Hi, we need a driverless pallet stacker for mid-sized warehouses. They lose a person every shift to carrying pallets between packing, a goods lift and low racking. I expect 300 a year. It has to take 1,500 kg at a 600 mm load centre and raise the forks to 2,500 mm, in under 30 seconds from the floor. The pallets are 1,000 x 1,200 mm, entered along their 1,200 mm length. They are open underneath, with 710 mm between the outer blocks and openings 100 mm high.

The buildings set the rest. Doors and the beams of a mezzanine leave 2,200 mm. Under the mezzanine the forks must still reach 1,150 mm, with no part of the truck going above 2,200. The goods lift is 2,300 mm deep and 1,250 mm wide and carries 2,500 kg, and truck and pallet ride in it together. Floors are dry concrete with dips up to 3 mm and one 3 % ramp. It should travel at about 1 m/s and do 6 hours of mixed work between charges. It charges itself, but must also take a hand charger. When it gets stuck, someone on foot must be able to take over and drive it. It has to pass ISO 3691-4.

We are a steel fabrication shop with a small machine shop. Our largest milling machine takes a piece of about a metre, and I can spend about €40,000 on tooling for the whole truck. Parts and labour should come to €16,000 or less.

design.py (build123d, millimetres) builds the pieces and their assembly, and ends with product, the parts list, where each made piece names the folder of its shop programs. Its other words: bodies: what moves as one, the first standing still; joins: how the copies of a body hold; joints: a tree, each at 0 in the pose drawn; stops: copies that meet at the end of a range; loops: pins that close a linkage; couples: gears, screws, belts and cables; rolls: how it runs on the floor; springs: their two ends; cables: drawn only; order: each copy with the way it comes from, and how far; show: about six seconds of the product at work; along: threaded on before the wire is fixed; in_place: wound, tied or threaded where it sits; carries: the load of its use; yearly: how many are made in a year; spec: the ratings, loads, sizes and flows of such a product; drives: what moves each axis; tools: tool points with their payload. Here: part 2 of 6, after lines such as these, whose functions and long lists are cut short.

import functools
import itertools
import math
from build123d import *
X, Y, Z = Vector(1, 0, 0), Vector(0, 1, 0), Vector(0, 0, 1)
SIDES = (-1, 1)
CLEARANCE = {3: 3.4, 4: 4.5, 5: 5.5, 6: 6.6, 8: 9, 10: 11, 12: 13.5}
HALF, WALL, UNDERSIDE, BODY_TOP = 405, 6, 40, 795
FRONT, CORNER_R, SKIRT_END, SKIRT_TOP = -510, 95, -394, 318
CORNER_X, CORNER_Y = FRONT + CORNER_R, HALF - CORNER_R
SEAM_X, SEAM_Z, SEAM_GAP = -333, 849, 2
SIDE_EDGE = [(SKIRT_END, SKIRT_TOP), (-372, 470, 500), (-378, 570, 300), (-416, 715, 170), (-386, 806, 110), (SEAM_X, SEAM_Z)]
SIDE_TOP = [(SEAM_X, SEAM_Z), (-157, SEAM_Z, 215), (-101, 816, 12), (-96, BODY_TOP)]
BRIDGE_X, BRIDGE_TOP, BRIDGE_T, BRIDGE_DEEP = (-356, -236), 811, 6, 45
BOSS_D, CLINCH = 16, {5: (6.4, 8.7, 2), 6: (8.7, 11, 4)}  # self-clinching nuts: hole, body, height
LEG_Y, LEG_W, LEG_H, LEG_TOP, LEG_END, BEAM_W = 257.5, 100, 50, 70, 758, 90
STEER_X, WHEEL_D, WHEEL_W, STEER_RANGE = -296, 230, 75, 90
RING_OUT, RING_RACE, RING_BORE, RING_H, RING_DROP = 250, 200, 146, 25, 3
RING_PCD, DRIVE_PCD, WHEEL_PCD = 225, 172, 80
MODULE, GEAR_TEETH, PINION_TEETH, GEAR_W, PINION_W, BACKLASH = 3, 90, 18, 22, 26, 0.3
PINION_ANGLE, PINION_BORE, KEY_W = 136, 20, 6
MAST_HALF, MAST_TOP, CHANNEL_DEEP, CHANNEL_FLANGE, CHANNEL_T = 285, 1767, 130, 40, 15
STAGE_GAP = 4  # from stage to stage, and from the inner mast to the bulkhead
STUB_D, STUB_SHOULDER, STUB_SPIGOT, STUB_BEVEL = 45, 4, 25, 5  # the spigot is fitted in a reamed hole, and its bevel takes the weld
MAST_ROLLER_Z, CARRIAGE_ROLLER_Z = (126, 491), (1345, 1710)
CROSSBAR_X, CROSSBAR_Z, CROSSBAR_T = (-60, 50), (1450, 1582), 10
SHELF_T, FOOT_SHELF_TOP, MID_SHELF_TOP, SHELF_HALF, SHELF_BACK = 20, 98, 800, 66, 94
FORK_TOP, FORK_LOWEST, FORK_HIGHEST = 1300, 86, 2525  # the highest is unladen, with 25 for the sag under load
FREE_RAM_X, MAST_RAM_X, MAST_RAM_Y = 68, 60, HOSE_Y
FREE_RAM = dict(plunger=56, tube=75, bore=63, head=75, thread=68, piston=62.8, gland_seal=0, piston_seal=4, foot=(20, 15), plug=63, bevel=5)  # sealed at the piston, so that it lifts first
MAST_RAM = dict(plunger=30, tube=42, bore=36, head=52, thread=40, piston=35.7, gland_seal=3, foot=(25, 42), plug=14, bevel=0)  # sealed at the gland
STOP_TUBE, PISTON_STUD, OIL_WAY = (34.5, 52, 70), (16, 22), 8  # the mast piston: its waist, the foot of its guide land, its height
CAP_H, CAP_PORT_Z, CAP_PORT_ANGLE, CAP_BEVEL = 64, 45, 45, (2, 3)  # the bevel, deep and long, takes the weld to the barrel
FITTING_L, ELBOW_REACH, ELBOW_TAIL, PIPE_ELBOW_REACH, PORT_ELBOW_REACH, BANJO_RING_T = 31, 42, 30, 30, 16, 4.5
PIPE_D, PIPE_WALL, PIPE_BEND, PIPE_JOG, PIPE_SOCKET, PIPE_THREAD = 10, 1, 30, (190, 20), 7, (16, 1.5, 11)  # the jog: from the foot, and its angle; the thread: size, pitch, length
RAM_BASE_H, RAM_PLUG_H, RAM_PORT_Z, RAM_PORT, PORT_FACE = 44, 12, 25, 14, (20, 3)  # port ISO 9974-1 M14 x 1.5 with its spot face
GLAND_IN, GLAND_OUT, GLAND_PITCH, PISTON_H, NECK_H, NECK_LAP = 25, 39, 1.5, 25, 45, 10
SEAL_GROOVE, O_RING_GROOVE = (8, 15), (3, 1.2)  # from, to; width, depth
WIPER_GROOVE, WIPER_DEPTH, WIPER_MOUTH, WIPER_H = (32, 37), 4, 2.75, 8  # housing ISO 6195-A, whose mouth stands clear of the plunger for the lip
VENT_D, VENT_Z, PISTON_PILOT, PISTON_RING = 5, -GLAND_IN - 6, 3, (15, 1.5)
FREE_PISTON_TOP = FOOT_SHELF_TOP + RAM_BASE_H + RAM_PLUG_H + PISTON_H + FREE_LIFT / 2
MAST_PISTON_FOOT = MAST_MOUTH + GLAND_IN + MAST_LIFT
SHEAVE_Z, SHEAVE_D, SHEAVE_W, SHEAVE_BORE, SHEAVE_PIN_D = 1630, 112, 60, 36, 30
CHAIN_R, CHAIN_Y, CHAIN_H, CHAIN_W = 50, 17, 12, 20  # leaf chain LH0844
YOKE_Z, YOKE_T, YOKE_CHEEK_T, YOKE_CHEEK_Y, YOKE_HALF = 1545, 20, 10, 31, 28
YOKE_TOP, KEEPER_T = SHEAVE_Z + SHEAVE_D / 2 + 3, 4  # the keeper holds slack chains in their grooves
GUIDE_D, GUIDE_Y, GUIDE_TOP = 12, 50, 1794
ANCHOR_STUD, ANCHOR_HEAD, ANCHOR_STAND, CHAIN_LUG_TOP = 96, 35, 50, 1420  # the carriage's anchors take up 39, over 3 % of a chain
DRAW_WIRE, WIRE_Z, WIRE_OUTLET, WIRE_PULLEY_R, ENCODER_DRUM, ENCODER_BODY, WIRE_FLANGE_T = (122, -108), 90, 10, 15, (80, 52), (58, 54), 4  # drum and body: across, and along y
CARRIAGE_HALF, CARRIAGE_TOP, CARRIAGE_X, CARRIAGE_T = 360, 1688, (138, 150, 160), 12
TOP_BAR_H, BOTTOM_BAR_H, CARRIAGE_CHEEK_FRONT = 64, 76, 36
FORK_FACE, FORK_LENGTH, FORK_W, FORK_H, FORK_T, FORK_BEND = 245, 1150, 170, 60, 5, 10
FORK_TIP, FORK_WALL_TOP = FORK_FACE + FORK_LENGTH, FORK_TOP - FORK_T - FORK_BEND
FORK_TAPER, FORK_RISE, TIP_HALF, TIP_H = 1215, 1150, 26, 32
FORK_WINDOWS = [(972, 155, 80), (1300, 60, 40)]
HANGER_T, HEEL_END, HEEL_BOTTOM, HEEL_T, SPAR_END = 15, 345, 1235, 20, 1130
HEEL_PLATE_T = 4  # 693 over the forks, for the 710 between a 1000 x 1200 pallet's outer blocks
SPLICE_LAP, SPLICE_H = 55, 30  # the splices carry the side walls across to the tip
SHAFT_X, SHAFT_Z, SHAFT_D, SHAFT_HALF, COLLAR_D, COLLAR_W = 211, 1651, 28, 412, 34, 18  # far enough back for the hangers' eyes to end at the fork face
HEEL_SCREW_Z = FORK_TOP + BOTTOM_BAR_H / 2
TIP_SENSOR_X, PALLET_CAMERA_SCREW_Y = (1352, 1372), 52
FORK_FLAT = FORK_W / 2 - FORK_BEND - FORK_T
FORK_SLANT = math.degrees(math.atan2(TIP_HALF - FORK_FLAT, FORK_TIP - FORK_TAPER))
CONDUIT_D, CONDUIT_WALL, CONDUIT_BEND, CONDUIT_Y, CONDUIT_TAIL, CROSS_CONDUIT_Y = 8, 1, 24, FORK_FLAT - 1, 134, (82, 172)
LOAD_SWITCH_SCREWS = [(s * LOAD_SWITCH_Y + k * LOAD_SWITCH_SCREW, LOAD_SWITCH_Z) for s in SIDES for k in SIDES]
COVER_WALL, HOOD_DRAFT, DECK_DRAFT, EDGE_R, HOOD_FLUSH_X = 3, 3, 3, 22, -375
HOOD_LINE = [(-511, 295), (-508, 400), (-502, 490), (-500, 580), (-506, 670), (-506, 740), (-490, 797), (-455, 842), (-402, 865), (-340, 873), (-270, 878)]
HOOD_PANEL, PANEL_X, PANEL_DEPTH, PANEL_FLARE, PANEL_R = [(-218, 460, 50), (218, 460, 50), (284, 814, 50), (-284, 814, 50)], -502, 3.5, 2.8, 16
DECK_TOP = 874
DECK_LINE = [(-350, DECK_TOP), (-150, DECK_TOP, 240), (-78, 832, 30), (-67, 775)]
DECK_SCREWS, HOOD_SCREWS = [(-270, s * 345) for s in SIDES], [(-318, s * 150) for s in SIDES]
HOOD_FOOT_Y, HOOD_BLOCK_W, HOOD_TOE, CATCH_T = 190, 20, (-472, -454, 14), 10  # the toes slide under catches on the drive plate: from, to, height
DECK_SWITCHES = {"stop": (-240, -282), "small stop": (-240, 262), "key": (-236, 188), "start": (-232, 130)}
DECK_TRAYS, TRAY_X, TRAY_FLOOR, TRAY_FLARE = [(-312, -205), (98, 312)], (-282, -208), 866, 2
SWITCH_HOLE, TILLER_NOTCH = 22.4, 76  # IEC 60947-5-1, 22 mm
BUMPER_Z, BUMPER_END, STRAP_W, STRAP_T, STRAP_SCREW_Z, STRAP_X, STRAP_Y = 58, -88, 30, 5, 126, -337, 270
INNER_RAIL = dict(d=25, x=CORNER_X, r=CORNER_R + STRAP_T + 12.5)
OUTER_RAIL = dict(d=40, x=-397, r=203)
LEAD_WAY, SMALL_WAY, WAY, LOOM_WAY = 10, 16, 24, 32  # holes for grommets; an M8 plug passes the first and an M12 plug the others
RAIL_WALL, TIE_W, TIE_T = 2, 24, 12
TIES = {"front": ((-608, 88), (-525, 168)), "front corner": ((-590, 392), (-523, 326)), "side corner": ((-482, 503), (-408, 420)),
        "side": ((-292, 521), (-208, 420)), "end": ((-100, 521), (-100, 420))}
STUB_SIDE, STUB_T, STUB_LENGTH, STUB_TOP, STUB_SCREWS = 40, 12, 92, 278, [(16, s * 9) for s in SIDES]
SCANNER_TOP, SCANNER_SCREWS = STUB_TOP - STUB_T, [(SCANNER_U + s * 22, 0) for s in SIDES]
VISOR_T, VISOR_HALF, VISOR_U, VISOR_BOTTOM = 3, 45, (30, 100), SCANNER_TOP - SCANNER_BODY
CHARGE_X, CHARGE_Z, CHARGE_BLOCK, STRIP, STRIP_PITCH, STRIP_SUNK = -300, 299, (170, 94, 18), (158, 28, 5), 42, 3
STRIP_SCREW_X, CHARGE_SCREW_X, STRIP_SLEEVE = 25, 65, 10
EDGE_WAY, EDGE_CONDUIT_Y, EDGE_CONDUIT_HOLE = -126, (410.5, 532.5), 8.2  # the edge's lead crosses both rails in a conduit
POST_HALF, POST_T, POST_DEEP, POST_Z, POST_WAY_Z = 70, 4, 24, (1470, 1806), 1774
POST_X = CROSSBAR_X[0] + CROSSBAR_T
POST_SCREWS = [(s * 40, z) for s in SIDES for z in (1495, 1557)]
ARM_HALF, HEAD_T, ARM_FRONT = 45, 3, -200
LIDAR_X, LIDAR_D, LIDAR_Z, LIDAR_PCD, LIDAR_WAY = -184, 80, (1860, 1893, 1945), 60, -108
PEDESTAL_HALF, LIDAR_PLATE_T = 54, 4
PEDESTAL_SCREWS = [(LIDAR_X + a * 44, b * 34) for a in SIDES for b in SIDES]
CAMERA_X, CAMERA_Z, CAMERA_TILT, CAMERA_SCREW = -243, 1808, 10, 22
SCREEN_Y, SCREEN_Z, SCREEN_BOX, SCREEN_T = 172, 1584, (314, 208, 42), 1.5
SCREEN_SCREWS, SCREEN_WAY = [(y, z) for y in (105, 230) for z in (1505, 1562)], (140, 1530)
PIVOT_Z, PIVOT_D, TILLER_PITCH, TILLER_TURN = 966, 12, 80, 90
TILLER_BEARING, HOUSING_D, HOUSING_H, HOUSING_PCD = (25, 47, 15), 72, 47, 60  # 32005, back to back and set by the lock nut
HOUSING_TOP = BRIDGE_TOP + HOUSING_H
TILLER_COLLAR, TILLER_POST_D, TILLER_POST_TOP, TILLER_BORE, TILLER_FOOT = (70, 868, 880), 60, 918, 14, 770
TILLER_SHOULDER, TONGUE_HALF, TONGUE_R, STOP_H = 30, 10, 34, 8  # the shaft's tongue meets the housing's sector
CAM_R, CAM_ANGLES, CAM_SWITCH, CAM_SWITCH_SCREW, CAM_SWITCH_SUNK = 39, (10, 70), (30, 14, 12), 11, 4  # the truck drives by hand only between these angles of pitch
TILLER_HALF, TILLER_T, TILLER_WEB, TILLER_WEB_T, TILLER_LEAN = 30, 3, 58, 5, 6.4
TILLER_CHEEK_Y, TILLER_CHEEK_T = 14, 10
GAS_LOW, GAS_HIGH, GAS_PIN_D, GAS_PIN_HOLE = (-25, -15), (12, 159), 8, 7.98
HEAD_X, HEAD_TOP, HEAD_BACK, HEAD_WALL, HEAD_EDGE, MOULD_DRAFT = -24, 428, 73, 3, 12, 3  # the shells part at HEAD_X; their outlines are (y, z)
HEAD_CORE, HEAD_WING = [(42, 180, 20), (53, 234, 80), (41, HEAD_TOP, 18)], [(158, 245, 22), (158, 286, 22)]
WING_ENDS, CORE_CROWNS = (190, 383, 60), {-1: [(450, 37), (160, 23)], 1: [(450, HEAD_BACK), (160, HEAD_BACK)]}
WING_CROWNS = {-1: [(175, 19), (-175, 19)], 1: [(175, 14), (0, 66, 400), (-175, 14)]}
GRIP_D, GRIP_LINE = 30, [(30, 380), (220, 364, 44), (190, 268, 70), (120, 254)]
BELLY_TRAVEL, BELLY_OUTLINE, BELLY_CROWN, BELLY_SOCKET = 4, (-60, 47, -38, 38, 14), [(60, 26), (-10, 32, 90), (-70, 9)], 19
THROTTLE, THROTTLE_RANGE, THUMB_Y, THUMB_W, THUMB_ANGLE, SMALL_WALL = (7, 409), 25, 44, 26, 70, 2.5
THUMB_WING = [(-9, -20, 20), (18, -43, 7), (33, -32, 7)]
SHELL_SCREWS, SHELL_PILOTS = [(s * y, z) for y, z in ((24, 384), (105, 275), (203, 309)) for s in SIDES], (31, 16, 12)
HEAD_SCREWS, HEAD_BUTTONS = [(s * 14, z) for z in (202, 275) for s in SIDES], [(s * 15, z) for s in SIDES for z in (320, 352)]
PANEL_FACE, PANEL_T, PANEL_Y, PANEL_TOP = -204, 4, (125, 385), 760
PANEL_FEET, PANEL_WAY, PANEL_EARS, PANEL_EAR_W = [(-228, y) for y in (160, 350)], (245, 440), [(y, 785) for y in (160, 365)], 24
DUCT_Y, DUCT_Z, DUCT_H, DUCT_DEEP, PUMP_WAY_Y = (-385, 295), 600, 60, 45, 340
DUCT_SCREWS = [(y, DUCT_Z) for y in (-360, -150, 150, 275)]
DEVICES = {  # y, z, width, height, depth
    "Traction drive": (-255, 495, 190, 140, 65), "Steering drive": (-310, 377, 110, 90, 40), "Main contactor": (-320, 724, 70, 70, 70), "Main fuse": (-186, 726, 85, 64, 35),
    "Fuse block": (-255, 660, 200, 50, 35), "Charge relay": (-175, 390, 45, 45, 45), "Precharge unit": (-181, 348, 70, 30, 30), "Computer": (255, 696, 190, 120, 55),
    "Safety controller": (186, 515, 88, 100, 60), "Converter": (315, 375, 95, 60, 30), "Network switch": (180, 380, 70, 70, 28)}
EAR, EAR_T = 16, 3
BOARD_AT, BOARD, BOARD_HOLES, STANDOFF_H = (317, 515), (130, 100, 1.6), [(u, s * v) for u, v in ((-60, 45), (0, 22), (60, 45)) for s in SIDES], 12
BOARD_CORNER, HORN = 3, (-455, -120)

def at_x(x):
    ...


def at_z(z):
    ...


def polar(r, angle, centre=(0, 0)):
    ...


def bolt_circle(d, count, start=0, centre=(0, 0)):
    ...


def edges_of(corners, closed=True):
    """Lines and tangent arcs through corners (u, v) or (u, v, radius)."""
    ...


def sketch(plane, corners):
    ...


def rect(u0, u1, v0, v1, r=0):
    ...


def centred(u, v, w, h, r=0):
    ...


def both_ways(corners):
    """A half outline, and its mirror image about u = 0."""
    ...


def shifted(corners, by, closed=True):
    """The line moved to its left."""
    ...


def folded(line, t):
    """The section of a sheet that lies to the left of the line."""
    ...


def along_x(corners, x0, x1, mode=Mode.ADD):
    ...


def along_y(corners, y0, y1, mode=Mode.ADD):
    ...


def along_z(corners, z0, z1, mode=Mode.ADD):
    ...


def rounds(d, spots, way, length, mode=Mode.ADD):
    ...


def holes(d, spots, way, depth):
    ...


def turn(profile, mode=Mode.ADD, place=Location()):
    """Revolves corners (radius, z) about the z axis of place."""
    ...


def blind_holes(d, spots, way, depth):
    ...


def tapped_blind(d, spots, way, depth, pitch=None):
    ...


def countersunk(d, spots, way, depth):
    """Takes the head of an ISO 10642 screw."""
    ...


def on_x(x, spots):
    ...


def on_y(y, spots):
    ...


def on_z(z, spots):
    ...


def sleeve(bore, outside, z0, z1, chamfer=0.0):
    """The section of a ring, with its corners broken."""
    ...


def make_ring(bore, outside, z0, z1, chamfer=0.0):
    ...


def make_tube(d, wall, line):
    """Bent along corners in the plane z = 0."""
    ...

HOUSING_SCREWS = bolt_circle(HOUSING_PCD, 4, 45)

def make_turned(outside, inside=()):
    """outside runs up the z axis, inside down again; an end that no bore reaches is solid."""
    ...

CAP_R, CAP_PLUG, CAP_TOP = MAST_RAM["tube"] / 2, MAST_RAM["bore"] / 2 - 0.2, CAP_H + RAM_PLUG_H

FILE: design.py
def gland_lines(ram):
    """Outside and bore, without the grooves."""
    thread, head, bore = ram["thread"] / 2, ram["head"] / 2, ram["plunger"] / 2 + 0.08
    lips, step = ram["plunger"] / 2 + WIPER_MOUTH, WIPER_GROOVE[1] - 2
    return ([(thread - 1.2, -GLAND_IN), (thread, 1.2 - GLAND_IN), (thread, 0), (head, 0), (head, GLAND_OUT - 1.5), (head - 1.5, GLAND_OUT)],
            [(lips + 0.4, GLAND_OUT), (lips, GLAND_OUT - 0.4), (lips, step), (bore, step), (bore, 2 - GLAND_IN), (bore + 0.8, -GLAND_IN)])


def spanner_holes(ram):
    return [(s * ram["head"] / 2, 0, (SEAL_GROOVE[1] + WIPER_GROOVE[0]) / 2) for s in SIDES]


def gland_grooves(ram):
    """From, to and radius."""
    return [(*groove, ram["plunger"] / 2 + deep) for groove, deep in ((SEAL_GROOVE, ram["gland_seal"]), (WIPER_GROOVE, WIPER_DEPTH)) if deep]


def make_gland(ram):
    with BuildPart() as p:
        add(make_turned(*gland_lines(ram)))
        for z0, z1, r in gland_grooves(ram):
            turn(rect(0, r, z0, z1), Mode.SUBTRACT)
        turn(rect(ram["thread"] / 2 - O_RING_GROOVE[1], ram["head"], -O_RING_GROOVE[0], 0), Mode.SUBTRACT)
        for side, spot in zip(SIDES, spanner_holes(ram)):
            blind_holes(6, [spot], -side * X, 4)
    return p.part


def plunger_outside(ram, foot, top):
    """The chamfer at its top leads the gland's seals on."""
    r = ram["plunger"] / 2
    return [(r - 0.4, foot), (r, foot + 1), (r, top - 2), (r - 0.45, top)]


FREE_PLUNGER_LINE = plunger_outside(FREE_RAM, -PISTON_PILOT, YOKE_Z - FREE_PISTON_TOP)
MAST_PLUNGER_LINE = plunger_outside(MAST_RAM, 0, MAST_PISTON_FOOT - LEG_TOP - RAM_BASE_H)


def make_free_plunger():
    with BuildPart() as p:
        add(make_turned(FREE_PLUNGER_LINE))
        tapped_blind(10, [(0, 0, FREE_PLUNGER_LINE[0][1])], Z, 22)
        tapped_blind(10, [(0, 0, FREE_PLUNGER_LINE[-1][1])], -Z, 22)
    return p.part


def make_mast_plunger():
    top, bore = MAST_PLUNGER_LINE[-1][1], MAST_RAM["plug"] / 2
    with BuildPart() as p:
        add(make_turned(MAST_PLUNGER_LINE, [(bore, top), (bore, 0)]))
        holes(PISTON_STUD[0], [(0, 0, top)], -Z, PISTON_STUD[1] + 4)
    return p.part


def capped_lines(d, length, screw, sunk, recess=()):
    """A disc whose top has a counterbore for a cap screw. recess: the steps (diameter, depth) in its foot, from the inside out."""
    r, head, hole = d / 2, 0.75 * screw + 1.5, CLEARANCE[screw] / 2
    radii, depths = [hole, *(step[0] / 2 for step in recess)], [*(step[1] for step in recess), 0]
    steps = [(radius, z) for k, radius in enumerate(radii) for z in depths[max(k - 1, 0):k + 1]]
    return [(r - 0.5, 0), (r, 0.5), (r, length - 1), (r - 1, length)], [(head, length), (head, length - sunk), (hole, length - sunk), *steps]


# The free piston guides its plunger and ends the stroke; an O-ring round the screw stops the way through it
FREE_PISTON_LINES = capped_lines(FREE_RAM["piston"], PISTON_H, 10, 11, [(PISTON_RING[0], PISTON_PILOT + PISTON_RING[1]), (FREE_RAM["plunger"] + 0.06, PISTON_PILOT)])
PISTON_GROOVE = (13, 20, FREE_RAM["bore"] / 2 - FREE_RAM["piston_seal"])  # from, to, root


def make_free_piston():
    with BuildPart() as p:
        add(make_turned(*FREE_PISTON_LINES))
        turn(rect(PISTON_GROOVE[2], FREE_RAM["bore"], *PISTON_GROOVE[:2]), Mode.SUBTRACT)
    return p.part


def mast_piston_line():
    (waist, land, top), (stud, long), r = STOP_TUBE, PISTON_STUD, MAST_RAM["piston"] / 2
    return [(stud / 2 - 1.3, -long), (stud / 2, 1.3 - long), (stud / 2, 0), (waist / 2, 0), (waist / 2, land - 2), (r, land), (r, top - 1), (r - 1, top)]


def make_mast_piston():
    """Its waist is the stop tube, which keeps the land far from the gland; the cross hole lets oil round it and takes a tommy bar. It goes in with thread lock."""
    with BuildPart() as p:
        add(make_turned(mast_piston_line(), [(OIL_WAY / 2, STOP_TUBE[2]), (OIL_WAY / 2, -PISTON_STUD[1])]))
        holes(6, [(-STOP_TUBE[0] / 2, 0, STOP_TUBE[1] / 2)], X, STOP_TUBE[0])
    return p.part


# From the elbow at the free ram's foot, round the ram collar and up the near barrel to the banjo on its cap
PIPE_STAND = CAP_R - PORT_FACE[1] + PORT_ELBOW_REACH  # from the barrel's axis
PIPE_FOOT = Vector(FREE_RAM_X, -FREE_RAM["tube"] / 2 - FITTING_L - PIPE_ELBOW_REACH, FOOT_SHELF_TOP + RAM_PORT_Z + ELBOW_TAIL - PIPE_SOCKET)
PIPE_HEAD = Vector(*polar(PIPE_STAND, CAP_PORT_ANGLE, (MAST_RAM_X, -MAST_RAM_Y)), MAST_TOP - CAP_PORT_Z - ELBOW_TAIL + PIPE_SOCKET)
PIPE_RISE, PIPE_ASIDE = (PIPE_HEAD - PIPE_FOOT).Z, math.hypot((PIPE_HEAD - PIPE_FOOT).X, (PIPE_HEAD - PIPE_FOOT).Y)
PIPE_LINE = [(0, 0), (PIPE_JOG[0], 0, PIPE_BEND), (PIPE_JOG[0] + PIPE_ASIDE / math.tan(math.radians(PIPE_JOG[1])), PIPE_ASIDE, PIPE_BEND), (PIPE_RISE, PIPE_ASIDE)]


def make_lift_pipe():
    return make_tube(PIPE_D, PIPE_WALL, PIPE_LINE)


def make_yoke_plate():
    with BuildPart() as p:
        along_z(centred(0, 0, 60, 2 * GUIDE_Y + 30, 10), 0, YOKE_T)
        countersunk(10, [(0, 0, YOKE_T)], -Z, YOKE_T)
        holes(GUIDE_D + 0.5, [(0, s * GUIDE_Y, YOKE_T) for s in SIDES], -Z, YOKE_T)
    return p.part


def make_yoke_cheek():
    foot, top, half = YOKE_Z + YOKE_T - SHEAVE_Z, YOKE_TOP - SHEAVE_Z, YOKE_CHEEK_T / 2
    with BuildPart() as p:
        along_y([(-YOKE_HALF, foot), (YOKE_HALF, foot), (YOKE_HALF, top, 6), (-YOKE_HALF, top, 6)], -half, half)
        holes(SHEAVE_PIN_D + 0.2, [(0, -half, 0)], Y, YOKE_CHEEK_T)
        holes(6, [(YOKE_HALF, 0, 0)], -X, YOKE_HALF)
        tapped_blind(5, [(0, 0, top)], -Z, 14)
    return p.part


def make_chain_keeper():
    with BuildPart() as p:
        along_z(centred(0, 0, 2 * YOKE_HALF - 12, 2 * (YOKE_CHEEK_Y + YOKE_CHEEK_T) + 2, 4), 0, KEEPER_T)
        holes(CLEARANCE[5], [(0, s * (YOKE_CHEEK_Y + YOKE_CHEEK_T / 2), 0) for s in SIDES], Z, KEEPER_T)
    return p.part


SHEAVE_GROOVES = [*((s * CHAIN_Y - CHAIN_W / 2 - 0.5, s * CHAIN_Y + CHAIN_W / 2 + 0.5, CHAIN_R - CHAIN_H / 2) for s in SIDES), (-4, 4, CHAIN_R - 3)]  # from, to, root


def make_sheave():
    with BuildPart() as p:
        turn(sleeve(SHEAVE_BORE, SHEAVE_D, -SHEAVE_W / 2, SHEAVE_W / 2, 0.8))
        for z0, z1, root in SHEAVE_GROOVES:
            turn(rect(root, SHEAVE_D, z0, z1), Mode.SUBTRACT)
    return p.part


def make_sheave_pin():
    half = YOKE_CHEEK_Y + YOKE_CHEEK_T
    return make_ring(0, SHEAVE_PIN_D - 0.06, -half, half, 1)


def make_guide_rod():
    with BuildPart() as p:
        turn(sleeve(0, GUIDE_D, 0, GUIDE_TOP - MID_SHELF_TOP))
        tapped_blind(8, [(0, 0, 0)], Z, 18)
    return p.part


# ---------------------------------------------------------------- Carriage and forks, welded
def make_carriage_plate():
    _, x0, x1 = CARRIAGE_X
    with BuildPart() as p:
        along_x(rect(-CARRIAGE_HALF, CARRIAGE_HALF, FORK_TOP, CARRIAGE_TOP, 4), x0, x1)
        holes(10, [(x0, s * LEG_Y, HEEL_SCREW_Z) for s in SIDES], X, x1 - x0)
        tapped_blind(4, on_x(x1, LOAD_SWITCH_SCREWS), -X, 6)
    return p.part


def make_top_bar():
    with BuildPart() as p:
        along_x(rect(-CARRIAGE_HALF, CARRIAGE_HALF, CARRIAGE_TOP - TOP_BAR_H, CARRIAGE_TOP, 4), *CARRIAGE_X[:2])
    return p.part


def make_bottom_bar():
    x0, x1, _ = CARRIAGE_X
    with BuildPart() as p:
        along_x(rect(-CARRIAGE_HALF, CARRIAGE_HALF, FORK_TOP, FORK_TOP + BOTTOM_BAR_H, 4), x0, x1)
        holes(14, [(x0, s * LEG_Y, HEEL_SCREW_Z) for s in SIDES], X, x1 - x0)
        tapped_blind(5, [((x0 + x1) / 2, s * PALLET_CAMERA_SCREW_Y, FORK_TOP) for s in SIDES], Z, 12)
    return p.part


def make_carriage_cheek():
    (bar, plate, _), low, high = CARRIAGE_X, FORK_TOP + BOTTOM_BAR_H + 1, CARRIAGE_TOP - TOP_BAR_H - 1
    axle, crown = STAGE_GAP + CHANNEL_DEEP / 2, CARRIAGE_ROLLER_Z[1] + 34
    with BuildPart() as p:
        along_y([(CARRIAGE_CHEEK_FRONT, FORK_TOP, 20), (bar, FORK_TOP), (bar, low), (plate, low), (plate, high), (bar, high), (bar, CARRIAGE_TOP), (axle + 26, crown, 20),
                 (CARRIAGE_CHEEK_FRONT, crown, 20)], -CARRIAGE_T / 2, CARRIAGE_T / 2)
        holes(STUB_SPIGOT, [(axle, -CARRIAGE_T / 2, z) for z in CARRIAGE_ROLLER_Z], Y, CARRIAGE_T)
    return p.part


def make_chain_lug():
    z0, end = CHAIN_LUG_TOP - SHELF_T, DRAW_WIRE[1] - 15
    with BuildPart() as p:
        along_z([(CARRIAGE_X[1], end), (CARRIAGE_X[1], SHELF_HALF), (SHELF_BACK + 6, SHELF_HALF, 12), (SHELF_BACK + 6, end, 12)], z0, CHAIN_LUG_TOP)
        holes(FREE_RAM["tube"] + 6, [(FREE_RAM_X, 0, z0)], Z, SHELF_T)
        holes(12.5, [(FREE_RAM_X + CHAIN_R, s * CHAIN_Y, z0) for s in SIDES], Z, SHELF_T)
        holes(6, [(*DRAW_WIRE, z0)], Z, SHELF_T)
        holes(LEAD_WAY, [(FREE_RAM_X + CHAIN_R, 0, z0)], Z, SHELF_T)
    return p.part


def shaft_eye(half):
    holes(SHAFT_D + 0.6, [(SHAFT_X, -half, SHAFT_Z)], Y, 2 * half)


def make_shaft_lug():
    x0, half = CARRIAGE_X[2], HANGER_T / 2
    with BuildPart() as p:
        along_y([(x0, 1420), (x0 + 30, 1420), (SHAFT_X + 30, SHAFT_Z - 10, 40), (SHAFT_X + 30, CARRIAGE_TOP - 3, 16), (x0, CARRIAGE_TOP - 3)], -half, half)
        shaft_eye(half)
        holes(8, [(SHAFT_X, 0, CARRIAGE_TOP)], -Z, CARRIAGE_TOP - SHAFT_Z)
    return p.part


def make_fork_hanger():
    x0, half = CARRIAGE_X[2], HANGER_T / 2
    with BuildPart() as p:
        along_y([(x0, HEEL_BOTTOM, 5), (FORK_FACE, HEEL_BOTTOM, 3), (FORK_FACE, SHAFT_Z, 50),
                 (SHAFT_X + 20, CARRIAGE_TOP, 20), (x0, CARRIAGE_TOP, 5)], -half, half)
        shaft_eye(half)
    return p.part


def make_fork_blade():
    outer, bottom, flat = FORK_BEND + FORK_T, FORK_TOP - FORK_H, FORK_FLAT
    flap = folded([(outer, bottom), (outer, FORK_TOP, outer), (0, FORK_TOP)], FORK_T)
    with BuildPart() as p:
        along_x(folded([(FORK_W / 2, bottom), (FORK_W / 2, FORK_TOP, outer), (-FORK_W / 2, FORK_TOP, outer), (-FORK_W / 2, bottom)], FORK_T), CARRIAGE_X[2], FORK_TAPER)
        along_z([(FORK_TAPER, -flat), (FORK_TIP, -TIP_HALF), (FORK_TIP, TIP_HALF), (FORK_TAPER, flat)], FORK_TOP - FORK_T, FORK_TOP)
        for s in SIDES:
            root, edge = Vector(FORK_TAPER, s * flat), Vector(FORK_TIP - FORK_TAPER, s * (TIP_HALF - flat))
            way = edge.normalized()
            plane = Plane(root + way * FORK_T, x_dir=Z.cross(way), z_dir=way)
            extrude(sketch(plane, [(s * u, *rest) for u, *rest in flap]), edge.length - 2 * FORK_T)
        along_y([(FORK_RISE, bottom), (FORK_TIP, FORK_TOP - TIP_H), (FORK_TIP, bottom - 1), (FORK_RISE, bottom - 1)], -FORK_W, FORK_W, Mode.SUBTRACT)
        for x, length, width in FORK_WINDOWS:
            along_z(centred(x, 0, length, width, width / 4), FORK_TOP - FORK_T, FORK_TOP, Mode.SUBTRACT)
        countersunk(4, [(x, 0, FORK_TOP) for x in TIP_SENSOR_X], -Z, FORK_T)
    return p.part


def make_heel_plate():
    with BuildPart() as p:
        along_y([(FORK_FACE, FORK_TOP - FORK_H), (HEEL_END, FORK_TOP - FORK_H, 3), (HEEL_END, FORK_WALL_TOP, 3), (FORK_FACE, FORK_WALL_TOP)], -HEEL_PLATE_T / 2, HEEL_PLATE_T / 2)
    return p.part


def make_tip_splice():
    line = shifted([(FORK_TAPER - SPLICE_LAP, FORK_FLAT), (FORK_TAPER, FORK_FLAT, 1), polar(SPLICE_LAP, FORK_SLANT, (FORK_TAPER, FORK_FLAT))], FORK_BEND - FORK_T, False)
    with BuildPart() as p:
        along_z(folded(line, FORK_T), -SPLICE_H / 2, SPLICE_H / 2)
    return p.part


def make_fork_spar():
    with BuildPart() as p:
        along_y(rect(CARRIAGE_X[2] + 5, SPAR_END, FORK_TOP - FORK_H, FORK_WALL_TOP, 3), -HANGER_T / 2, HANGER_T / 2)
    return p.part


FORK_CONDUIT_LINE = [(CARRIAGE_X[2], CONDUIT_Y), (FORK_TAPER, CONDUIT_Y, CONDUIT_BEND), polar(CONDUIT_TAIL, FORK_SLANT, (FORK_TAPER, CONDUIT_Y))]


def make_fork_conduit():  # stitched under the blade, over the inner spar
    return make_tube(CONDUIT_D, CONDUIT_WALL, FORK_CONDUIT_LINE)


def make_conduit(ends):
    return make_ring(CONDUIT_D - 2 * CONDUIT_WALL, CONDUIT_D, *ends)


def make_heel_block():
    x0 = CARRIAGE_X[2]
    with BuildPart() as p:
        along_x(rect(-FORK_W / 2, FORK_W / 2, FORK_TOP, FORK_TOP + BOTTOM_BAR_H), x0, x0 + HEEL_T)
        holes(14, [(x0, 0, HEEL_SCREW_Z)], X, HEEL_T)
    return p.part


def make_cross_shaft():
    with BuildPart() as p:
        turn(sleeve(0, SHAFT_D, -SHAFT_HALF, SHAFT_HALF))
        for s in SIDES:
            tapped_blind(8, [(0, 0, s * SHAFT_HALF)], -s * Z, 18)
    return p.part


COLLAR_LINES = capped_lines(COLLAR_D, COLLAR_W, 8, 9)


def make_shaft_collar():
    return make_turned(*COLLAR_LINES)


# ---------------------------------------------------------------- Steering gears
def gear_face(teeth):
    """Involute teeth of 20 degrees with a root fillet; a tooth lies on +x."""
    pitch, pressure = MODULE * teeth / 2, math.radians(20)
    base, root, tip = pitch * math.cos(pressure), pitch - 1.25 * MODULE, pitch + MODULE
    involute = lambda r: math.tan(a := math.acos(min(base / r, 1))) - a
    half = lambda r: math.degrees((math.pi * MODULE - BACKLASH) / (4 * pitch) + involute(pitch) - involute(r))
    rise, run = (0.3, 0.25) if teeth < 30 else (0.2, 0.15)
    foot, step, edges = root + rise * MODULE, 360 / teeth, []
    flank = [(r, half(r)) for r in (foot + (tip - foot) * k / 5 for k in range(6))]
    toe = min(flank[0][1] + math.degrees(run * MODULE / root), 0.49 * step)
    for k in range(teeth):
        at = lambda r, a: Vector(*polar(r, k * step + a))
        for s in SIDES:
            edges += [Edge.make_spline([at(r, s * a) for r, a in flank]), Edge.make_line(at(foot, s * flank[0][1]), at(root, s * toe))]
        edges += [Edge.make_three_point_arc(at(tip, -half(tip)), at(tip, 0), at(tip, half(tip))), Edge.make_line(at(root, toe), at(root, step - toe))]
    face = Face(Wire.combine(edges)[0])
    return face if face.normal_at().Z > 0 else -face


def make_steering_gear():
    with BuildPart() as p:
        extrude(gear_face(GEAR_TEETH), GEAR_W)
        holes(RING_BORE, [(0, 0, 0)], Z, GEAR_W)
        holes(CLEARANCE[8], on_z(0, bolt_circle(DRIVE_PCD, 8, 22.5)), Z, GEAR_W)
    return p.part


KEYWAY_TOP = PINION_BORE / 2 + 2.8  # DIN 6885, 6 x 6


def make_pinion():
    with BuildPart() as p:
        extrude(gear_face(PINION_TEETH), PINION_W)
        holes(PINION_BORE, [(0, 0, 0)], Z, PINION_W)
        along_z(rect(0, KEYWAY_TOP, -KEY_W / 2, KEY_W / 2), 0, PINION_W, Mode.SUBTRACT)
    return p.part


# ---------------------------------------------------------------- Hood and deck, vacuum formed
def hood_half(x, wall):
    return HALF - wall + (x - HOOD_FLUSH_X) * math.tan(math.radians(HOOD_DRAFT))


@functools.cache
def hood_body(wall):
    """What lies inside the hood's skin, less wall: sections stand square to the front line, and the corners tighten toward the top."""
    line = Edge.make_spline([Vector(x, 0, z) for x, z in HOOD_LINE])
    sections = []
    for k in range(25):
        t = k / 24 if wall else 0.005 + 0.99 * k / 24
        spot, way = line @ t, (line @ min(t + 0.12, 1) - line @ max(t - 0.12, 0)).normalized()
        inward = Vector(way.Z, 0, -way.X)
        r = EDGE_R + (CORNER_R - EDGE_R) * math.cos(t * math.pi / 2) ** 2 - wall
        back = 155 - 60 * t + 2 * wall
        half = lambda depth: hood_half(spot.X + inward.X * depth, wall)
        sections.append(sketch(Plane(spot, x_dir=inward, z_dir=way), [(wall, -half(wall), r), (back, -half(back)), (back, half(back)), (wall, half(wall), r)]))
    rims = [sketch(at_x(PANEL_X + d + 1.14 * wall), shifted(HOOD_PANEL, PANEL_FLARE * d)).outer_wire() for d in (-16, 17)]
    with BuildPart() as p:
        loft(sections)
        add(Solid.make_loft(rims, True) - Pos(PANEL_DEPTH, 0, 0) * p.part, mode=Mode.SUBTRACT)
        fillet(p.faces().sort_by_distance((PANEL_X + PANEL_DEPTH + wall, 0, 620))[0].edges(), PANEL_R + wall)
    return p.part


HOOD_RIM = [(SKIRT_END - SEAM_GAP, SKIRT_TOP + SEAM_GAP), *((x - SEAM_GAP, *rest) for x, *rest in SIDE_EDGE[1:])]


def make_hood():
    with BuildPart() as p:
        add(hood_body(0))
        add(hood_body(COVER_WALL), mode=Mode.SUBTRACT)
        along_y([(FRONT - 50, HOOD_RIM[0][1]), *HOOD_RIM, (HOOD_RIM[-1][0], 900), (FRONT - 50, 900)], -450, 450, Mode.INTERSECT)
    return p.part


@functools.cache
def deck_body(wall):
    line = shifted(DECK_LINE, -wall, False)
    low = line[-1][1] - wall
    half = lambda z: HALF - wall + (SEAM_Z - 20 - z) * math.tan(math.radians(DECK_DRAFT))
    with BuildPart() as p:
        along_y([*line[:-1], (line[-1][0], low), (line[0][0] - 10, low)], -450, 450)
        along_x(both_ways([(half(700), 700), (half(900), 900)]), -400, 0, Mode.INTERSECT)
        fillet([e for e in p.edges() if abs(e.center().Y) > 300 and e.center().Z > low + 1 and e.center().X > line[0][0]], EDGE_R - wall)
        for y0, y1 in DECK_TRAYS:
            floor = shifted(rect(*TRAY_X, y0, y1, 26), -0.3 * wall)
            loft([sketch(at_z(TRAY_FLOOR - wall + rise), shifted(floor, -TRAY_FLARE * rise)) for rise in (0, 12)], mode=Mode.SUBTRACT)
    return p.part


DECK_RIM = [(x, z + 1, *r) for x, z, *r in SIDE_TOP]

def make_deck():
    with BuildPart() as p:
        add(deck_body(0))
        add(deck_body(COVER_WALL), mode=Mode.SUBTRACT)
        along_y([*DECK_RIM, (0, DECK_RIM[-1][1]), (0, 900), (SEAM_X, 900)], -450, 450, Mode.INTERSECT)
        along_z(rect(SEAM_X - TILLER_NOTCH, STEER_X + TILLER_NOTCH / 2, -TILLER_NOTCH / 2, TILLER_NOTCH / 2, TILLER_NOTCH / 2), SEAM_Z, DECK_TOP, Mode.SUBTRACT)
        holes(SWITCH_HOLE, on_z(TRAY_FLOOR, DECK_SWITCHES.values()), -Z, COVER_WALL)
        holes(8, on_z(DECK_TOP, DECK_SCREWS + HOOD_SCREWS), -Z, COVER_WALL)
    return p.part


TONGUE_END, DECK_UNDER = HOOD_SCREWS[0][0] + 12, DECK_TOP - COVER_WALL
FOOT_OUTLINE = [(-508, SKIRT_TOP), (HOOD_TOE[1], SKIRT_TOP, 2), (HOOD_TOE[1], SKIRT_TOP + HOOD_TOE[2], 4), (HOOD_TOE[0] - 6, SKIRT_TOP + HOOD_TOE[2], 5), (-496, SKIRT_TOP + 60, 4),
                (-506.1, SKIRT_TOP + 60), (-507.6, SKIRT_TOP + 26)]
TONGUE_OUTLINE = [(-390, 852, 4), (SEAM_X - 10, BRIDGE_TOP, 4), (TONGUE_END, BRIDGE_TOP), (TONGUE_END, DECK_UNDER), (SEAM_X + 3, DECK_UNDER), (SEAM_X - 2, 870.1),
                  (-362, 868.5, 250), (-390, 864.3)]


def make_hood_foot():
    with BuildPart() as p:
        along_y(FOOT_OUTLINE, -HOOD_BLOCK_W / 2, HOOD_BLOCK_W / 2)
    return p.part


def make_hood_tongue():
    with BuildPart() as p:
        along_y(TONGUE_OUTLINE, -HOOD_BLOCK_W / 2, HOOD_BLOCK_W / 2)
        holes(7.5, [(HOOD_SCREWS[0][0], 0, BRIDGE_TOP)], Z, DECK_UNDER - BRIDGE_TOP)
    return p.part


def make_deck_spacer():
    return make_ring(8, 16, BRIDGE_TOP, DECK_UNDER)


# ---------------------------------------------------------------- Bumper, scanner visors, charging block
def rail_line(rail, out=0.0):
    r = rail["r"] + out
    x, y = rail["x"] - r, CORNER_Y + r
    return [(BUMPER_END, -y), (x, -y, r), (x, y, r), (BUMPER_END, y)]


def make_rail(rail):
    with BuildPart() as p:
        add(make_tube(rail["d"], RAIL_WALL, rail_line(rail)))
        holes(EDGE_CONDUIT_HOLE, [(EDGE_WAY, HALF, 0)], Y, OUTER_RAIL["r"])
    return p.part


def make_tie(which):
    a, b = (Vector(*spot) for spot in TIES[which])
    way = (b - a).normalized()
    inside = lambda rail, out: [(0, y) if x == BUMPER_END else (x, y, *r) for x, y, *r in rail_line(rail, out)]
    with BuildPart() as p:
        extrude(sketch(Plane((a + b) / 2 - Z * TIE_T / 2, x_dir=way, z_dir=Z), centred(0, 0, (b - a).length + 40, TIE_W)), TIE_T)
        along_z(inside(OUTER_RAIL, -OUTER_RAIL["d"] / 2), -TIE_T, TIE_T, Mode.INTERSECT)
        along_z(inside(INNER_RAIL, INNER_RAIL["d"] / 2), -TIE_T, TIE_T, Mode.SUBTRACT)
    return p.part


def make_bumper_strap():
    top = STRAP_SCREW_Z + 16
    with BuildPart() as p:
        along_x([(-STRAP_W / 2, UNDERSIDE), (STRAP_W / 2, UNDERSIDE), (STRAP_W / 2, top, 10), (-STRAP_W / 2, top, 10)], 0, STRAP_T)
        holes(8, [(0, 0, STRAP_SCREW_Z)], X, STRAP_T)
    return p.part


def make_scanner_visor():
    (back, front), top, r = VISOR_U, STUB_TOP + VISOR_T, 2 * VISOR_T
    flat = VISOR_HALF - r
    with BuildPart() as p:
        along_x(folded([(VISOR_HALF, VISOR_BOTTOM), (VISOR_HALF, top, r), (-VISOR_HALF, top, r), (-VISOR_HALF, VISOR_BOTTOM)], VISOR_T), back, front - r - 1)
        along_y(folded([(front, VISOR_BOTTOM), (front, top, r), (back, top)], VISOR_T), 1 - flat, flat - 1)
        along_z([(3, -STUB_SIDE / 2), (back - 10, -STUB_SIDE / 2), (back, 3 - flat), (back, flat - 3), (back - 10, STUB_SIDE / 2), (3, STUB_SIDE / 2)], STUB_TOP, top)
        holes(CLEARANCE[5], on_z(top, STUB_SCREWS + SCANNER_SCREWS), -Z, VISOR_T)
    return p.part


STRIP_SCREWS = [(a * STRIP_SCREW_X, b * STRIP_PITCH / 2) for b in SIDES for a in SIDES]
CHARGE_SCREWS, CHARGE_SUNK = [(s * CHARGE_SCREW_X, 0) for s in SIDES], 8
STRIP_POCKETS = [centred(0, s * STRIP_PITCH / 2, STRIP[0] + 0.6, STRIP[1] + 0.6, 4.3) for s in SIDES]


def make_charging_block():
    length, width, high = CHARGE_BLOCK
    with BuildPart() as p:
        along_z(centred(0, 0, length, width), 0, high)
        for pocket in STRIP_POCKETS:
            along_z(pocket, high - STRIP_SUNK, high, Mode.SUBTRACT)
        holes(STRIP_SLEEVE + 0.2, on_z(0, STRIP_SCREWS), Z, high)
        holes(CLEARANCE[5], on_z(0, CHARGE_SCREWS), Z, high)
        holes(10, on_z(high, CHARGE_SCREWS), -Z, CHARGE_SUNK)
    return p.part


def make_charging_strip():
    length, width, t = STRIP
    with BuildPart() as p:
        along_z(centred(0, 0, length, width, 4.3), 0, t)
        countersunk(6, [(s * STRIP_SCREW_X, 0, t) for s in SIDES], -Z, t)
    return p.part


# ---------------------------------------------------------------- Sensor head and screen
def arch(half, top, bottom, t):
    """A channel that opens downward."""
    return folded([(half, bottom), (half, top, 2 * t), (-half, top, 2 * t), (-half, bottom)], t)


def make_sensor_post():
    back, r = POST_X + POST_DEEP, 2 * POST_T
    with BuildPart() as p:
        along_z(folded([(back, POST_HALF), (POST_X, POST_HALF, r), (POST_X, -POST_HALF, r), (back, -POST_HALF)], POST_T), *POST_Z)
        holes(CLEARANCE[8], on_x(POST_X, POST_SCREWS), X, POST_T)
        holes(LOOM_WAY, [(POST_X, 0, POST_WAY_Z)], X, POST_T)
    return p.part


def make_sensor_arm():
    top = POST_Z[1]
    with BuildPart() as p:
        along_x(arch(ARM_HALF, top, top - 58, HEAD_T), ARM_FRONT, POST_X)
        along_y([(ARM_FRONT, top - 20), (-110, top - 58), (ARM_FRONT, top - 58)], -POST_HALF, POST_HALF, Mode.SUBTRACT)
        holes(WAY, [(x, 0, top) for x in (LIDAR_WAY, LIDAR_X)], -Z, HEAD_T)
    return p.part


CAMERA_PLACE = Pos(CAMERA_X, 0, CAMERA_Z) * Rot(0, -CAMERA_TILT, 0)
CAMERA_SCREWS = [polar(s * CAMERA_SCREW, CAMERA_TILT, (CAMERA_X, CAMERA_Z)) for s in SIDES]


def make_lidar_pedestal():
    top, low, half = LIDAR_Z[0] - LIDAR_PLATE_T, POST_Z[1] - 18, ARM_HALF + HEAD_T
    x0, x1, nose = LIDAR_X - PEDESTAL_HALF, LIDAR_X + PEDESTAL_HALF, CAMERA_X - 34
    with BuildPart() as p:
        along_x(arch(half, top, low, HEAD_T), nose, x1)
        along_y([(x1, low), (x1, top), (x0, top), (x0, CAMERA_Z + 32, 6), (nose, CAMERA_Z + 24, 10), (nose, low, 10)], -half, half, Mode.INTERSECT)
        holes(CLINCH[5][0], on_z(top, PEDESTAL_SCREWS), -Z, HEAD_T)
        holes(CLEARANCE[5], on_y(-half, CAMERA_SCREWS), Y, 2 * half)
    return p.part


def make_lidar_plate():
    top = LIDAR_Z[0]
    with BuildPart() as p:
        along_z([(LIDAR_X - 56, -58, 8), (LIDAR_X + 62, -58, 8), (LIDAR_X + 112, -28, 8), (LIDAR_X + 112, 28, 8), (LIDAR_X + 62, 58, 8), (LIDAR_X - 56, 58, 8)], top - LIDAR_PLATE_T, top)
        holes(CLEARANCE[5], on_z(top, PEDESTAL_SCREWS), -Z, LIDAR_PLATE_T)
        holes(WAY, [(LIDAR_WAY, 0, top)], -Z, LIDAR_PLATE_T)
        countersunk(4, on_z(top - LIDAR_PLATE_T, bolt_circle(LIDAR_PCD, 3, 0, (LIDAR_X, 0))), Z, LIDAR_PLATE_T)
    return p.part


def make_screen_box():
    (width, height, deep), back, r = SCREEN_BOX, CROSSBAR_X[0], 2 * SCREEN_T
    y0, y1, z0, z1 = SCREEN_Y - width / 2, SCREEN_Y + width / 2, SCREEN_Z - height / 2, SCREEN_Z + height / 2
    tray = lambda a, b: folded([(back - deep, a), (back, a, r), (back, b, r), (back - deep, b)], SCREEN_T)
    with BuildPart() as p:
        along_z(tray(y0, y1), z0 + r + 0.5, z1 - r - 0.5)
        along_y(tray(z0, z1), y0 + r + 0.5, y1 - r - 0.5)
        holes(CLEARANCE[5], on_x(back, SCREEN_SCREWS), -X, SCREEN_T)
        holes(24, on_x(back, [SCREEN_WAY]), -X, SCREEN_T)
    return p.part


# ---------------------------------------------------------------- Tiller
SECTOR_TOP, UPPER_SEAT = HOUSING_H + STOP_H, HOUSING_H - TILLER_BEARING[2]
HOUSING_LINES = ([(HOUSING_D / 2 - 0.5, 0), (HOUSING_D / 2, 0.5), (HOUSING_D / 2, SECTOR_TOP - 0.5), (HOUSING_D / 2 - 0.5, SECTOR_TOP)],
                 [(r + TILLER_BEARING[1] / 2 - 0.01, z) for r, z in ((1, SECTOR_TOP), (1, HOUSING_H + 0.5), (0, HOUSING_H - 0.5), (0, UPPER_SEAT), (-2.5, UPPER_SEAT),
                                                                     (-2.5, TILLER_BEARING[2]), (0, TILLER_BEARING[2]), (0, 0.5), (0.5, 0))])
TILLER_THREAD = (BRIDGE_TOP - 12, BRIDGE_TOP + 2)  # M25 x 1.5 for the self-locking nut
TILLER_SHAFT_LINES = ([(9.5, TILLER_FOOT), (10, TILLER_FOOT + 0.5), (10, TILLER_THREAD[0]), (11.5, TILLER_THREAD[0]), (TILLER_BEARING[0] / 2, TILLER_THREAD[0] + 1),
                       (TILLER_BEARING[0] / 2, HOUSING_TOP), (TILLER_SHOULDER / 2, HOUSING_TOP), (TILLER_SHOULDER / 2, TILLER_COLLAR[1]), (TILLER_COLLAR[0] / 2, TILLER_COLLAR[1]),
                       (TILLER_COLLAR[0] / 2, TILLER_COLLAR[2] - 2), (TILLER_COLLAR[0] / 2 - 2, TILLER_COLLAR[2]), (TILLER_POST_D / 2, TILLER_COLLAR[2]),
                       (TILLER_POST_D / 2, TILLER_POST_TOP - 1), (TILLER_POST_D / 2 - 1, TILLER_POST_TOP)], [(TILLER_BORE / 2, TILLER_POST_TOP), (TILLER_BORE / 2, TILLER_FOOT)])


def make_tiller_housing():
    with BuildPart() as p:
        add(make_turned(*HOUSING_LINES))
        tapped_blind(5, on_z(0, HOUSING_SCREWS), Z, 14)
        along_z(rect(-HOUSING_D, TONGUE_HALF, -HOUSING_D, HOUSING_D), HOUSING_H, SECTOR_TOP, Mode.SUBTRACT)
    return p.part


def make_tiller_shaft():
    with BuildPart() as p:
        add(make_turned(*TILLER_SHAFT_LINES))
        with BuildSketch(at_z(TILLER_COLLAR[1])) as tongue:
            Circle(TILLER_SHOULDER / 2)
            Rectangle(2 * TONGUE_R, 2 * TONGUE_HALF, align=(Align.MAX, Align.CENTER))
            fillet([v for v in tongue.vertices() if -TONGUE_R < v.X < 0], TONGUE_HALF)
            Circle(TONGUE_R, mode=Mode.INTERSECT)
            Circle(TILLER_BORE / 2, mode=Mode.SUBTRACT)
        extrude(amount=-STOP_H)
    return p.part


def on_web(along, angle=0.0, inward=0.0):
    """A point on the inside of the arm's web, with the tiller pitched by angle."""
    return polar(along, 90 + TILLER_LEAN + angle, polar(TILLER_WEB - TILLER_WEB_T - inward, TILLER_LEAN + angle))


def make_tiller_cheek():
    """Its heel stops the arm upright, and its horn at the end of the pitch; the tiller switch reads the cam between them."""
    foot, half, (a0, a1) = TILLER_POST_TOP - PIVOT_Z, TILLER_CHEEK_T / 2, (TILLER_LEAN + a for a in CAM_ANGLES)
    crown = polar(CAM_R / math.cos(math.radians(a1 - a0) / 2), (a0 + a1) / 2)
    cam = [(*polar(CAM_R - 9, a0), 2), polar(CAM_R, a0), (*crown, CAM_R), polar(CAM_R, a1), (*polar(CAM_R - 9, a1), 2)]
    with BuildPart() as p:
        along_y([(-15, foot), (15, foot), on_web(-36), on_web(-26), (*on_web(-18, 0, 24), 4), *cam, (*on_web(18, TILLER_PITCH, 24), 4), on_web(22, TILLER_PITCH), on_web(30, TILLER_PITCH),
                 (-39, -20, 12)], -half, half)
        holes(PIVOT_D + 2, [(0, -half, 0)], Y, TILLER_CHEEK_T)
        holes(GAS_PIN_HOLE, on_y(-half, [GAS_LOW]), Y, TILLER_CHEEK_T)
    return p.part


ARM_ENDS, ARM_FRONT_EDGE = (-40, 288), [(-10, 288), (-10, 178), (-40, -12, 16), (-22, -34, 10)]
ARM_BACK = [polar(along, 90 + TILLER_LEAN, polar(TILLER_WEB, TILLER_LEAN)) for along in ARM_ENDS]
ON_WEB = Plane((on_web(0)[0], TILLER_CHEEK_Y + TILLER_CHEEK_T / 2, on_web(0)[1]), x_dir=Z.rotate(Axis.Y, -TILLER_LEAN), z_dir=-X.rotate(Axis.Y, -TILLER_LEAN))


def make_tiller_web():
    half = TILLER_HALF - TILLER_T
    with BuildPart() as p:
        along_y([*ARM_BACK, *(on_web(along) for along in reversed(ARM_ENDS))], -half, half)
        holes(5, on_x(0, HEAD_SCREWS), X, TILLER_WEB)
        holes(3, [ON_WEB.from_local_coords((s * CAM_SWITCH_SCREW, 0, 0)) for s in SIDES], -ON_WEB.z_dir, TILLER_WEB_T)
    return p.part


def make_tiller_side():
    half = TILLER_T / 2
    with BuildPart() as p:
        along_y([*ARM_BACK, *ARM_FRONT_EDGE], -half, half)
        for d, spots in ((PIVOT_D, [(0, 0)]), (GAS_PIN_HOLE, [GAS_HIGH])):
            holes(d, on_y(-half, spots), Y, TILLER_T)
    return p.part


THROTTLE_CASE, BELLY_CASE = (30, 44, 26), (24, 24, 34)
BELLY_Z = HEAD_TOP - 5 - BELLY_CASE[2] / 2
THROTTLE_SCREWS, BELLY_SCREWS = [(s * 15, THROTTLE[1] - 8) for s in SIDES], [(s * 7, BELLY_Z - 12.5) for s in SIDES]


def dome(outline, crown, edge, wall=0.0, across=Plane.XZ):
    """A drafted body on z = 0 with a rounded rim; with wall, the room inside it. crown: its height along x, or along y with across=Plane.YZ."""
    with BuildPart() as p:
        extrude(sketch(Plane.XY, shifted(outline, wall)), max(c[1] for c in crown) + 1, taper=MOULD_DRAFT)
        extrude(sketch(across, shifted([(crown[0][0], -10), *crown, (crown[-1][0], -10)], wall)), 500, both=True, mode=Mode.INTERSECT)
        rim = [e for f in p.faces() if f.normal_at().Z > 0.3 for e in f.edges()]
        fillet([e for e in rim if sum(e.is_same(other) for other in rim) == 1], edge - wall)
    return p.part


def posts(d, spots, z0, z1, draft, mode=Mode.ADD):
    """Round bosses or holes of diameter d at z0, which widen by draft toward z1."""
    for spot in spots:
        turn([(0, z0), (d / 2, z0), (d / 2 + abs(z1 - z0) * math.tan(math.radians(draft)), z1), (0, z1)], mode, Pos(*spot))


def head_body(side, wall):
    """Core, wings and both grips of the front (-1) or back shell (1), lying on its parting."""
    low, high, r = WING_ENDS
    core = dome(both_ways(HEAD_CORE), CORE_CROWNS[side], HEAD_EDGE, wall, Plane.YZ)
    wings = dome([(0, low, r), *HEAD_WING, (0, high, r), *both_ways(HEAD_WING)[2:]], WING_CROWNS[side], HEAD_EDGE, wall)
    grip = Wire(edges_of(GRIP_LINE, False))
    with BuildPart() as p:
        with BuildSketch(Plane(grip @ 0, x_dir=Z.cross(grip % 0), z_dir=grip % 0)):
            Circle(GRIP_D / 2 - wall)
            split(bisect_by=Plane.ZX, keep=Keep.TOP)
        sweep(path=grip)
        mirror(about=Plane.YZ)
        add([core, wings])
    return p.part


def web_height(z):
    """Of the arm's back over the shells' parting."""
    return TILLER_WEB / math.cos(math.radians(TILLER_LEAN)) - z * math.tan(math.radians(TILLER_LEAN)) - HEAD_X


def head_seat(z):
    return round(web_height(z)) + 4


@functools.cache
def head_shell(side):
    """The skin, which the cavity forms, and the room, which the core forms."""
    top, shaft = HEAD_BACK + 5, THROTTLE[0] - HEAD_X
    with BuildPart() as skin:
        add(head_body(side, 0))
        if side > 0:
            posts(9, SHELL_SCREWS, HEAD_WALL, top, 1, Mode.SUBTRACT)
            for y, z in HEAD_SCREWS:
                posts(10, [(y, z)], head_seat(z), top, 1, Mode.SUBTRACT)
    with BuildPart() as room:
        add(head_body(side, HEAD_WALL))
        if side > 0:
            posts(14, SHELL_SCREWS, 0, top, 1, Mode.SUBTRACT)
            posts(4.6, SHELL_SCREWS, 0, HEAD_WALL, -1)
            for y, z in HEAD_SCREWS:
                posts(15, [(y, z)], web_height(z) - 2, top, 1, Mode.SUBTRACT)
                posts(CLEARANCE[5], [(y, z)], head_seat(z), 0, 1)
            along_x([(190, 40), (290, 40), (290, web_height(290)), (190, web_height(190))], -26, 26)  # the arm's seat
            posts(6, THROTTLE_SCREWS, shaft + THROTTLE_CASE[0] / 2, top, 0.5, Mode.SUBTRACT)
            posts(2.35, THROTTLE_SCREWS, shaft + THROTTLE_CASE[0] / 2 - 1, HEAD_BACK - 5, -0.5)
            posts(12.4, HEAD_BUTTONS, top, HEAD_BACK - 2 * HEAD_WALL, 1)
            extrude(sketch(Plane.XY, rect(-TILLER_HALF - 2.5, TILLER_HALF + 2.5, 170, 191)), web_height(HEAD_CORE[0][1]) + 1, taper=1)
            along_x([(THROTTLE[1] - 5.5, 0), (THROTTLE[1] + 5.5, 0), (THROTTLE[1] + 4.5, shaft + 4.5, 4.2), (THROTTLE[1] - 4.5, shaft + 4.5, 4.2)], -50, 50)
        else:
            posts(8.4, SHELL_SCREWS, 0, top, 0.5, Mode.SUBTRACT)
            for k, deep in enumerate(SHELL_PILOTS):
                posts(3.4, SHELL_SCREWS[2 * k:2 * k + 2], 0, deep, -0.5)
            posts(6, BELLY_SCREWS, BELLY_CASE[0] / 2, top, 0.5, Mode.SUBTRACT)
            posts(2.3, BELLY_SCREWS, BELLY_CASE[0] / 2 - 1, SHELL_PILOTS[0], -0.5)
        rounds(11, [(0, HEAD_TOP - 10, 0)], Y, 15)
    return skin.part, room.part


BELLY_SQUARE, RECESS_D = 7, 6.4


@functools.cache
def belly_shell():
    outline = rect(*BELLY_OUTLINE)
    with BuildPart() as skin:
        add(dome(outline, BELLY_CROWN, 8))
        posts(RECESS_D, [(HEAD_X, 0)], BELLY_SOCKET + SMALL_WALL, 40, 2, Mode.SUBTRACT)
    with BuildPart() as room:
        add(dome(outline, BELLY_CROWN, 8, SMALL_WALL))
        posts(13, [(HEAD_X, 0)], 1, 40, 1, Mode.SUBTRACT)
        extrude(sketch(at_z(BELLY_SOCKET), centred(HEAD_X, 0, BELLY_SQUARE + 0.25, BELLY_SQUARE + 0.25)), -BELLY_SOCKET, taper=-0.5)
        posts(CLEARANCE[3], [(HEAD_X, 0)], BELLY_SOCKET + SMALL_WALL, BELLY_SOCKET - 1, 1)
    return skin.part, room.part


THUMB_SOCKET, THUMB_FLAT = THUMB_W - 2 * SMALL_WALL, 3


@functools.cache
def thumb_shell():
    outline, crown = [(-28, 0, 9), *THUMB_WING, (18, 0, 20), *((x, -y, r) for x, y, r in reversed(THUMB_WING))], [(60, THUMB_W), (-60, THUMB_W)]
    with BuildPart() as skin:
        add(dome(outline, crown, 4.5))
        posts(RECESS_D, [(0, 0)], THUMB_SOCKET + SMALL_WALL, THUMB_W + 1, 2, Mode.SUBTRACT)
    with BuildPart() as room:
        add(dome(outline, crown, 4.5, SMALL_WALL))
        posts(12.5, [(0, 0)], 1, THUMB_W, 1, Mode.SUBTRACT)
        with BuildSketch():  # D hole
            Circle(4.3)
            with Locations((THUMB_FLAT + 2.3, 0)):
                Rectangle(4, 10, mode=Mode.SUBTRACT)
        extrude(amount=THUMB_SOCKET, taper=0.5)
        posts(CLEARANCE[3], [(0, 0)], THUMB_SOCKET + SMALL_WALL, THUMB_SOCKET - 1, 1)
    return skin.part, room.part


def make_moulding(skin, room):
    with BuildPart() as p:
        add(skin)
        add(room, mode=Mode.SUBTRACT)
    return p.part


# ---------------------------------------------------------------- Panels and the I/O board
def device_screws(name):
    y, z, width, height, _ = DEVICES[name]
    rows = (z - height / 2 + 12, z + height / 2 - 12) if height > 100 else (z,)
    return [(y + s * (width + EAR) / 2, row) for s in SIDES for row in rows]


DEVICE_SCREWS = sorted([*DUCT_SCREWS, *(spot for name in DEVICES for spot in device_screws(name))])
BOARD_SCREWS = [(BOARD_AT[0] + u, BOARD_AT[1] + v) for u, v in BOARD_HOLES]


def make_panel(side):
    """side -1 carries the power gear, side 1 the controls."""
    back = PANEL_FACE + PANEL_T
    with BuildPart() as p:
        along_y(folded([(PANEL_FACE - 42, SKIRT_TOP), (back, SKIRT_TOP, 2 * PANEL_T + 1), (back, PANEL_TOP)], PANEL_T), *sorted(side * y for y in PANEL_Y))
        holes(CLEARANCE[8], [(x, side * y, SKIRT_TOP) for x, y in PANEL_FEET], Z, PANEL_T)
        for y, z in PANEL_EARS:
            along_x(rect(side * y - PANEL_EAR_W / 2, side * y + PANEL_EAR_W / 2, PANEL_TOP - PANEL_EAR_W, z + PANEL_EAR_W / 2, 6), PANEL_FACE, back)
            holes(8, [(PANEL_FACE, side * y, z)], X, PANEL_T)
        holes(CLINCH[5][0], on_x(PANEL_FACE, [spot for spot in DEVICE_SCREWS if spot[0] * side > 0]), X, PANEL_T)
        if side > 0:
            holes(4.2, on_x(PANEL_FACE, BOARD_SCREWS), X, PANEL_T)
            holes(LOOM_WAY, on_x(PANEL_FACE, [PANEL_WAY, (PUMP_WAY_Y, DUCT_Z)]), X, PANEL_T)
    return p.part


def make_io_board():
    with BuildPart() as p:
        along_z(centred(0, 0, *BOARD[:2], BOARD_CORNER), 0, BOARD[2])
        holes(3.2, on_z(0, BOARD_HOLES), Z, BOARD[2])
    return p.part


# ---------------------------------------------------------------- Standard parts
def hexagon(flats):
    return bolt_circle(flats / math.cos(math.pi / 6), 6)
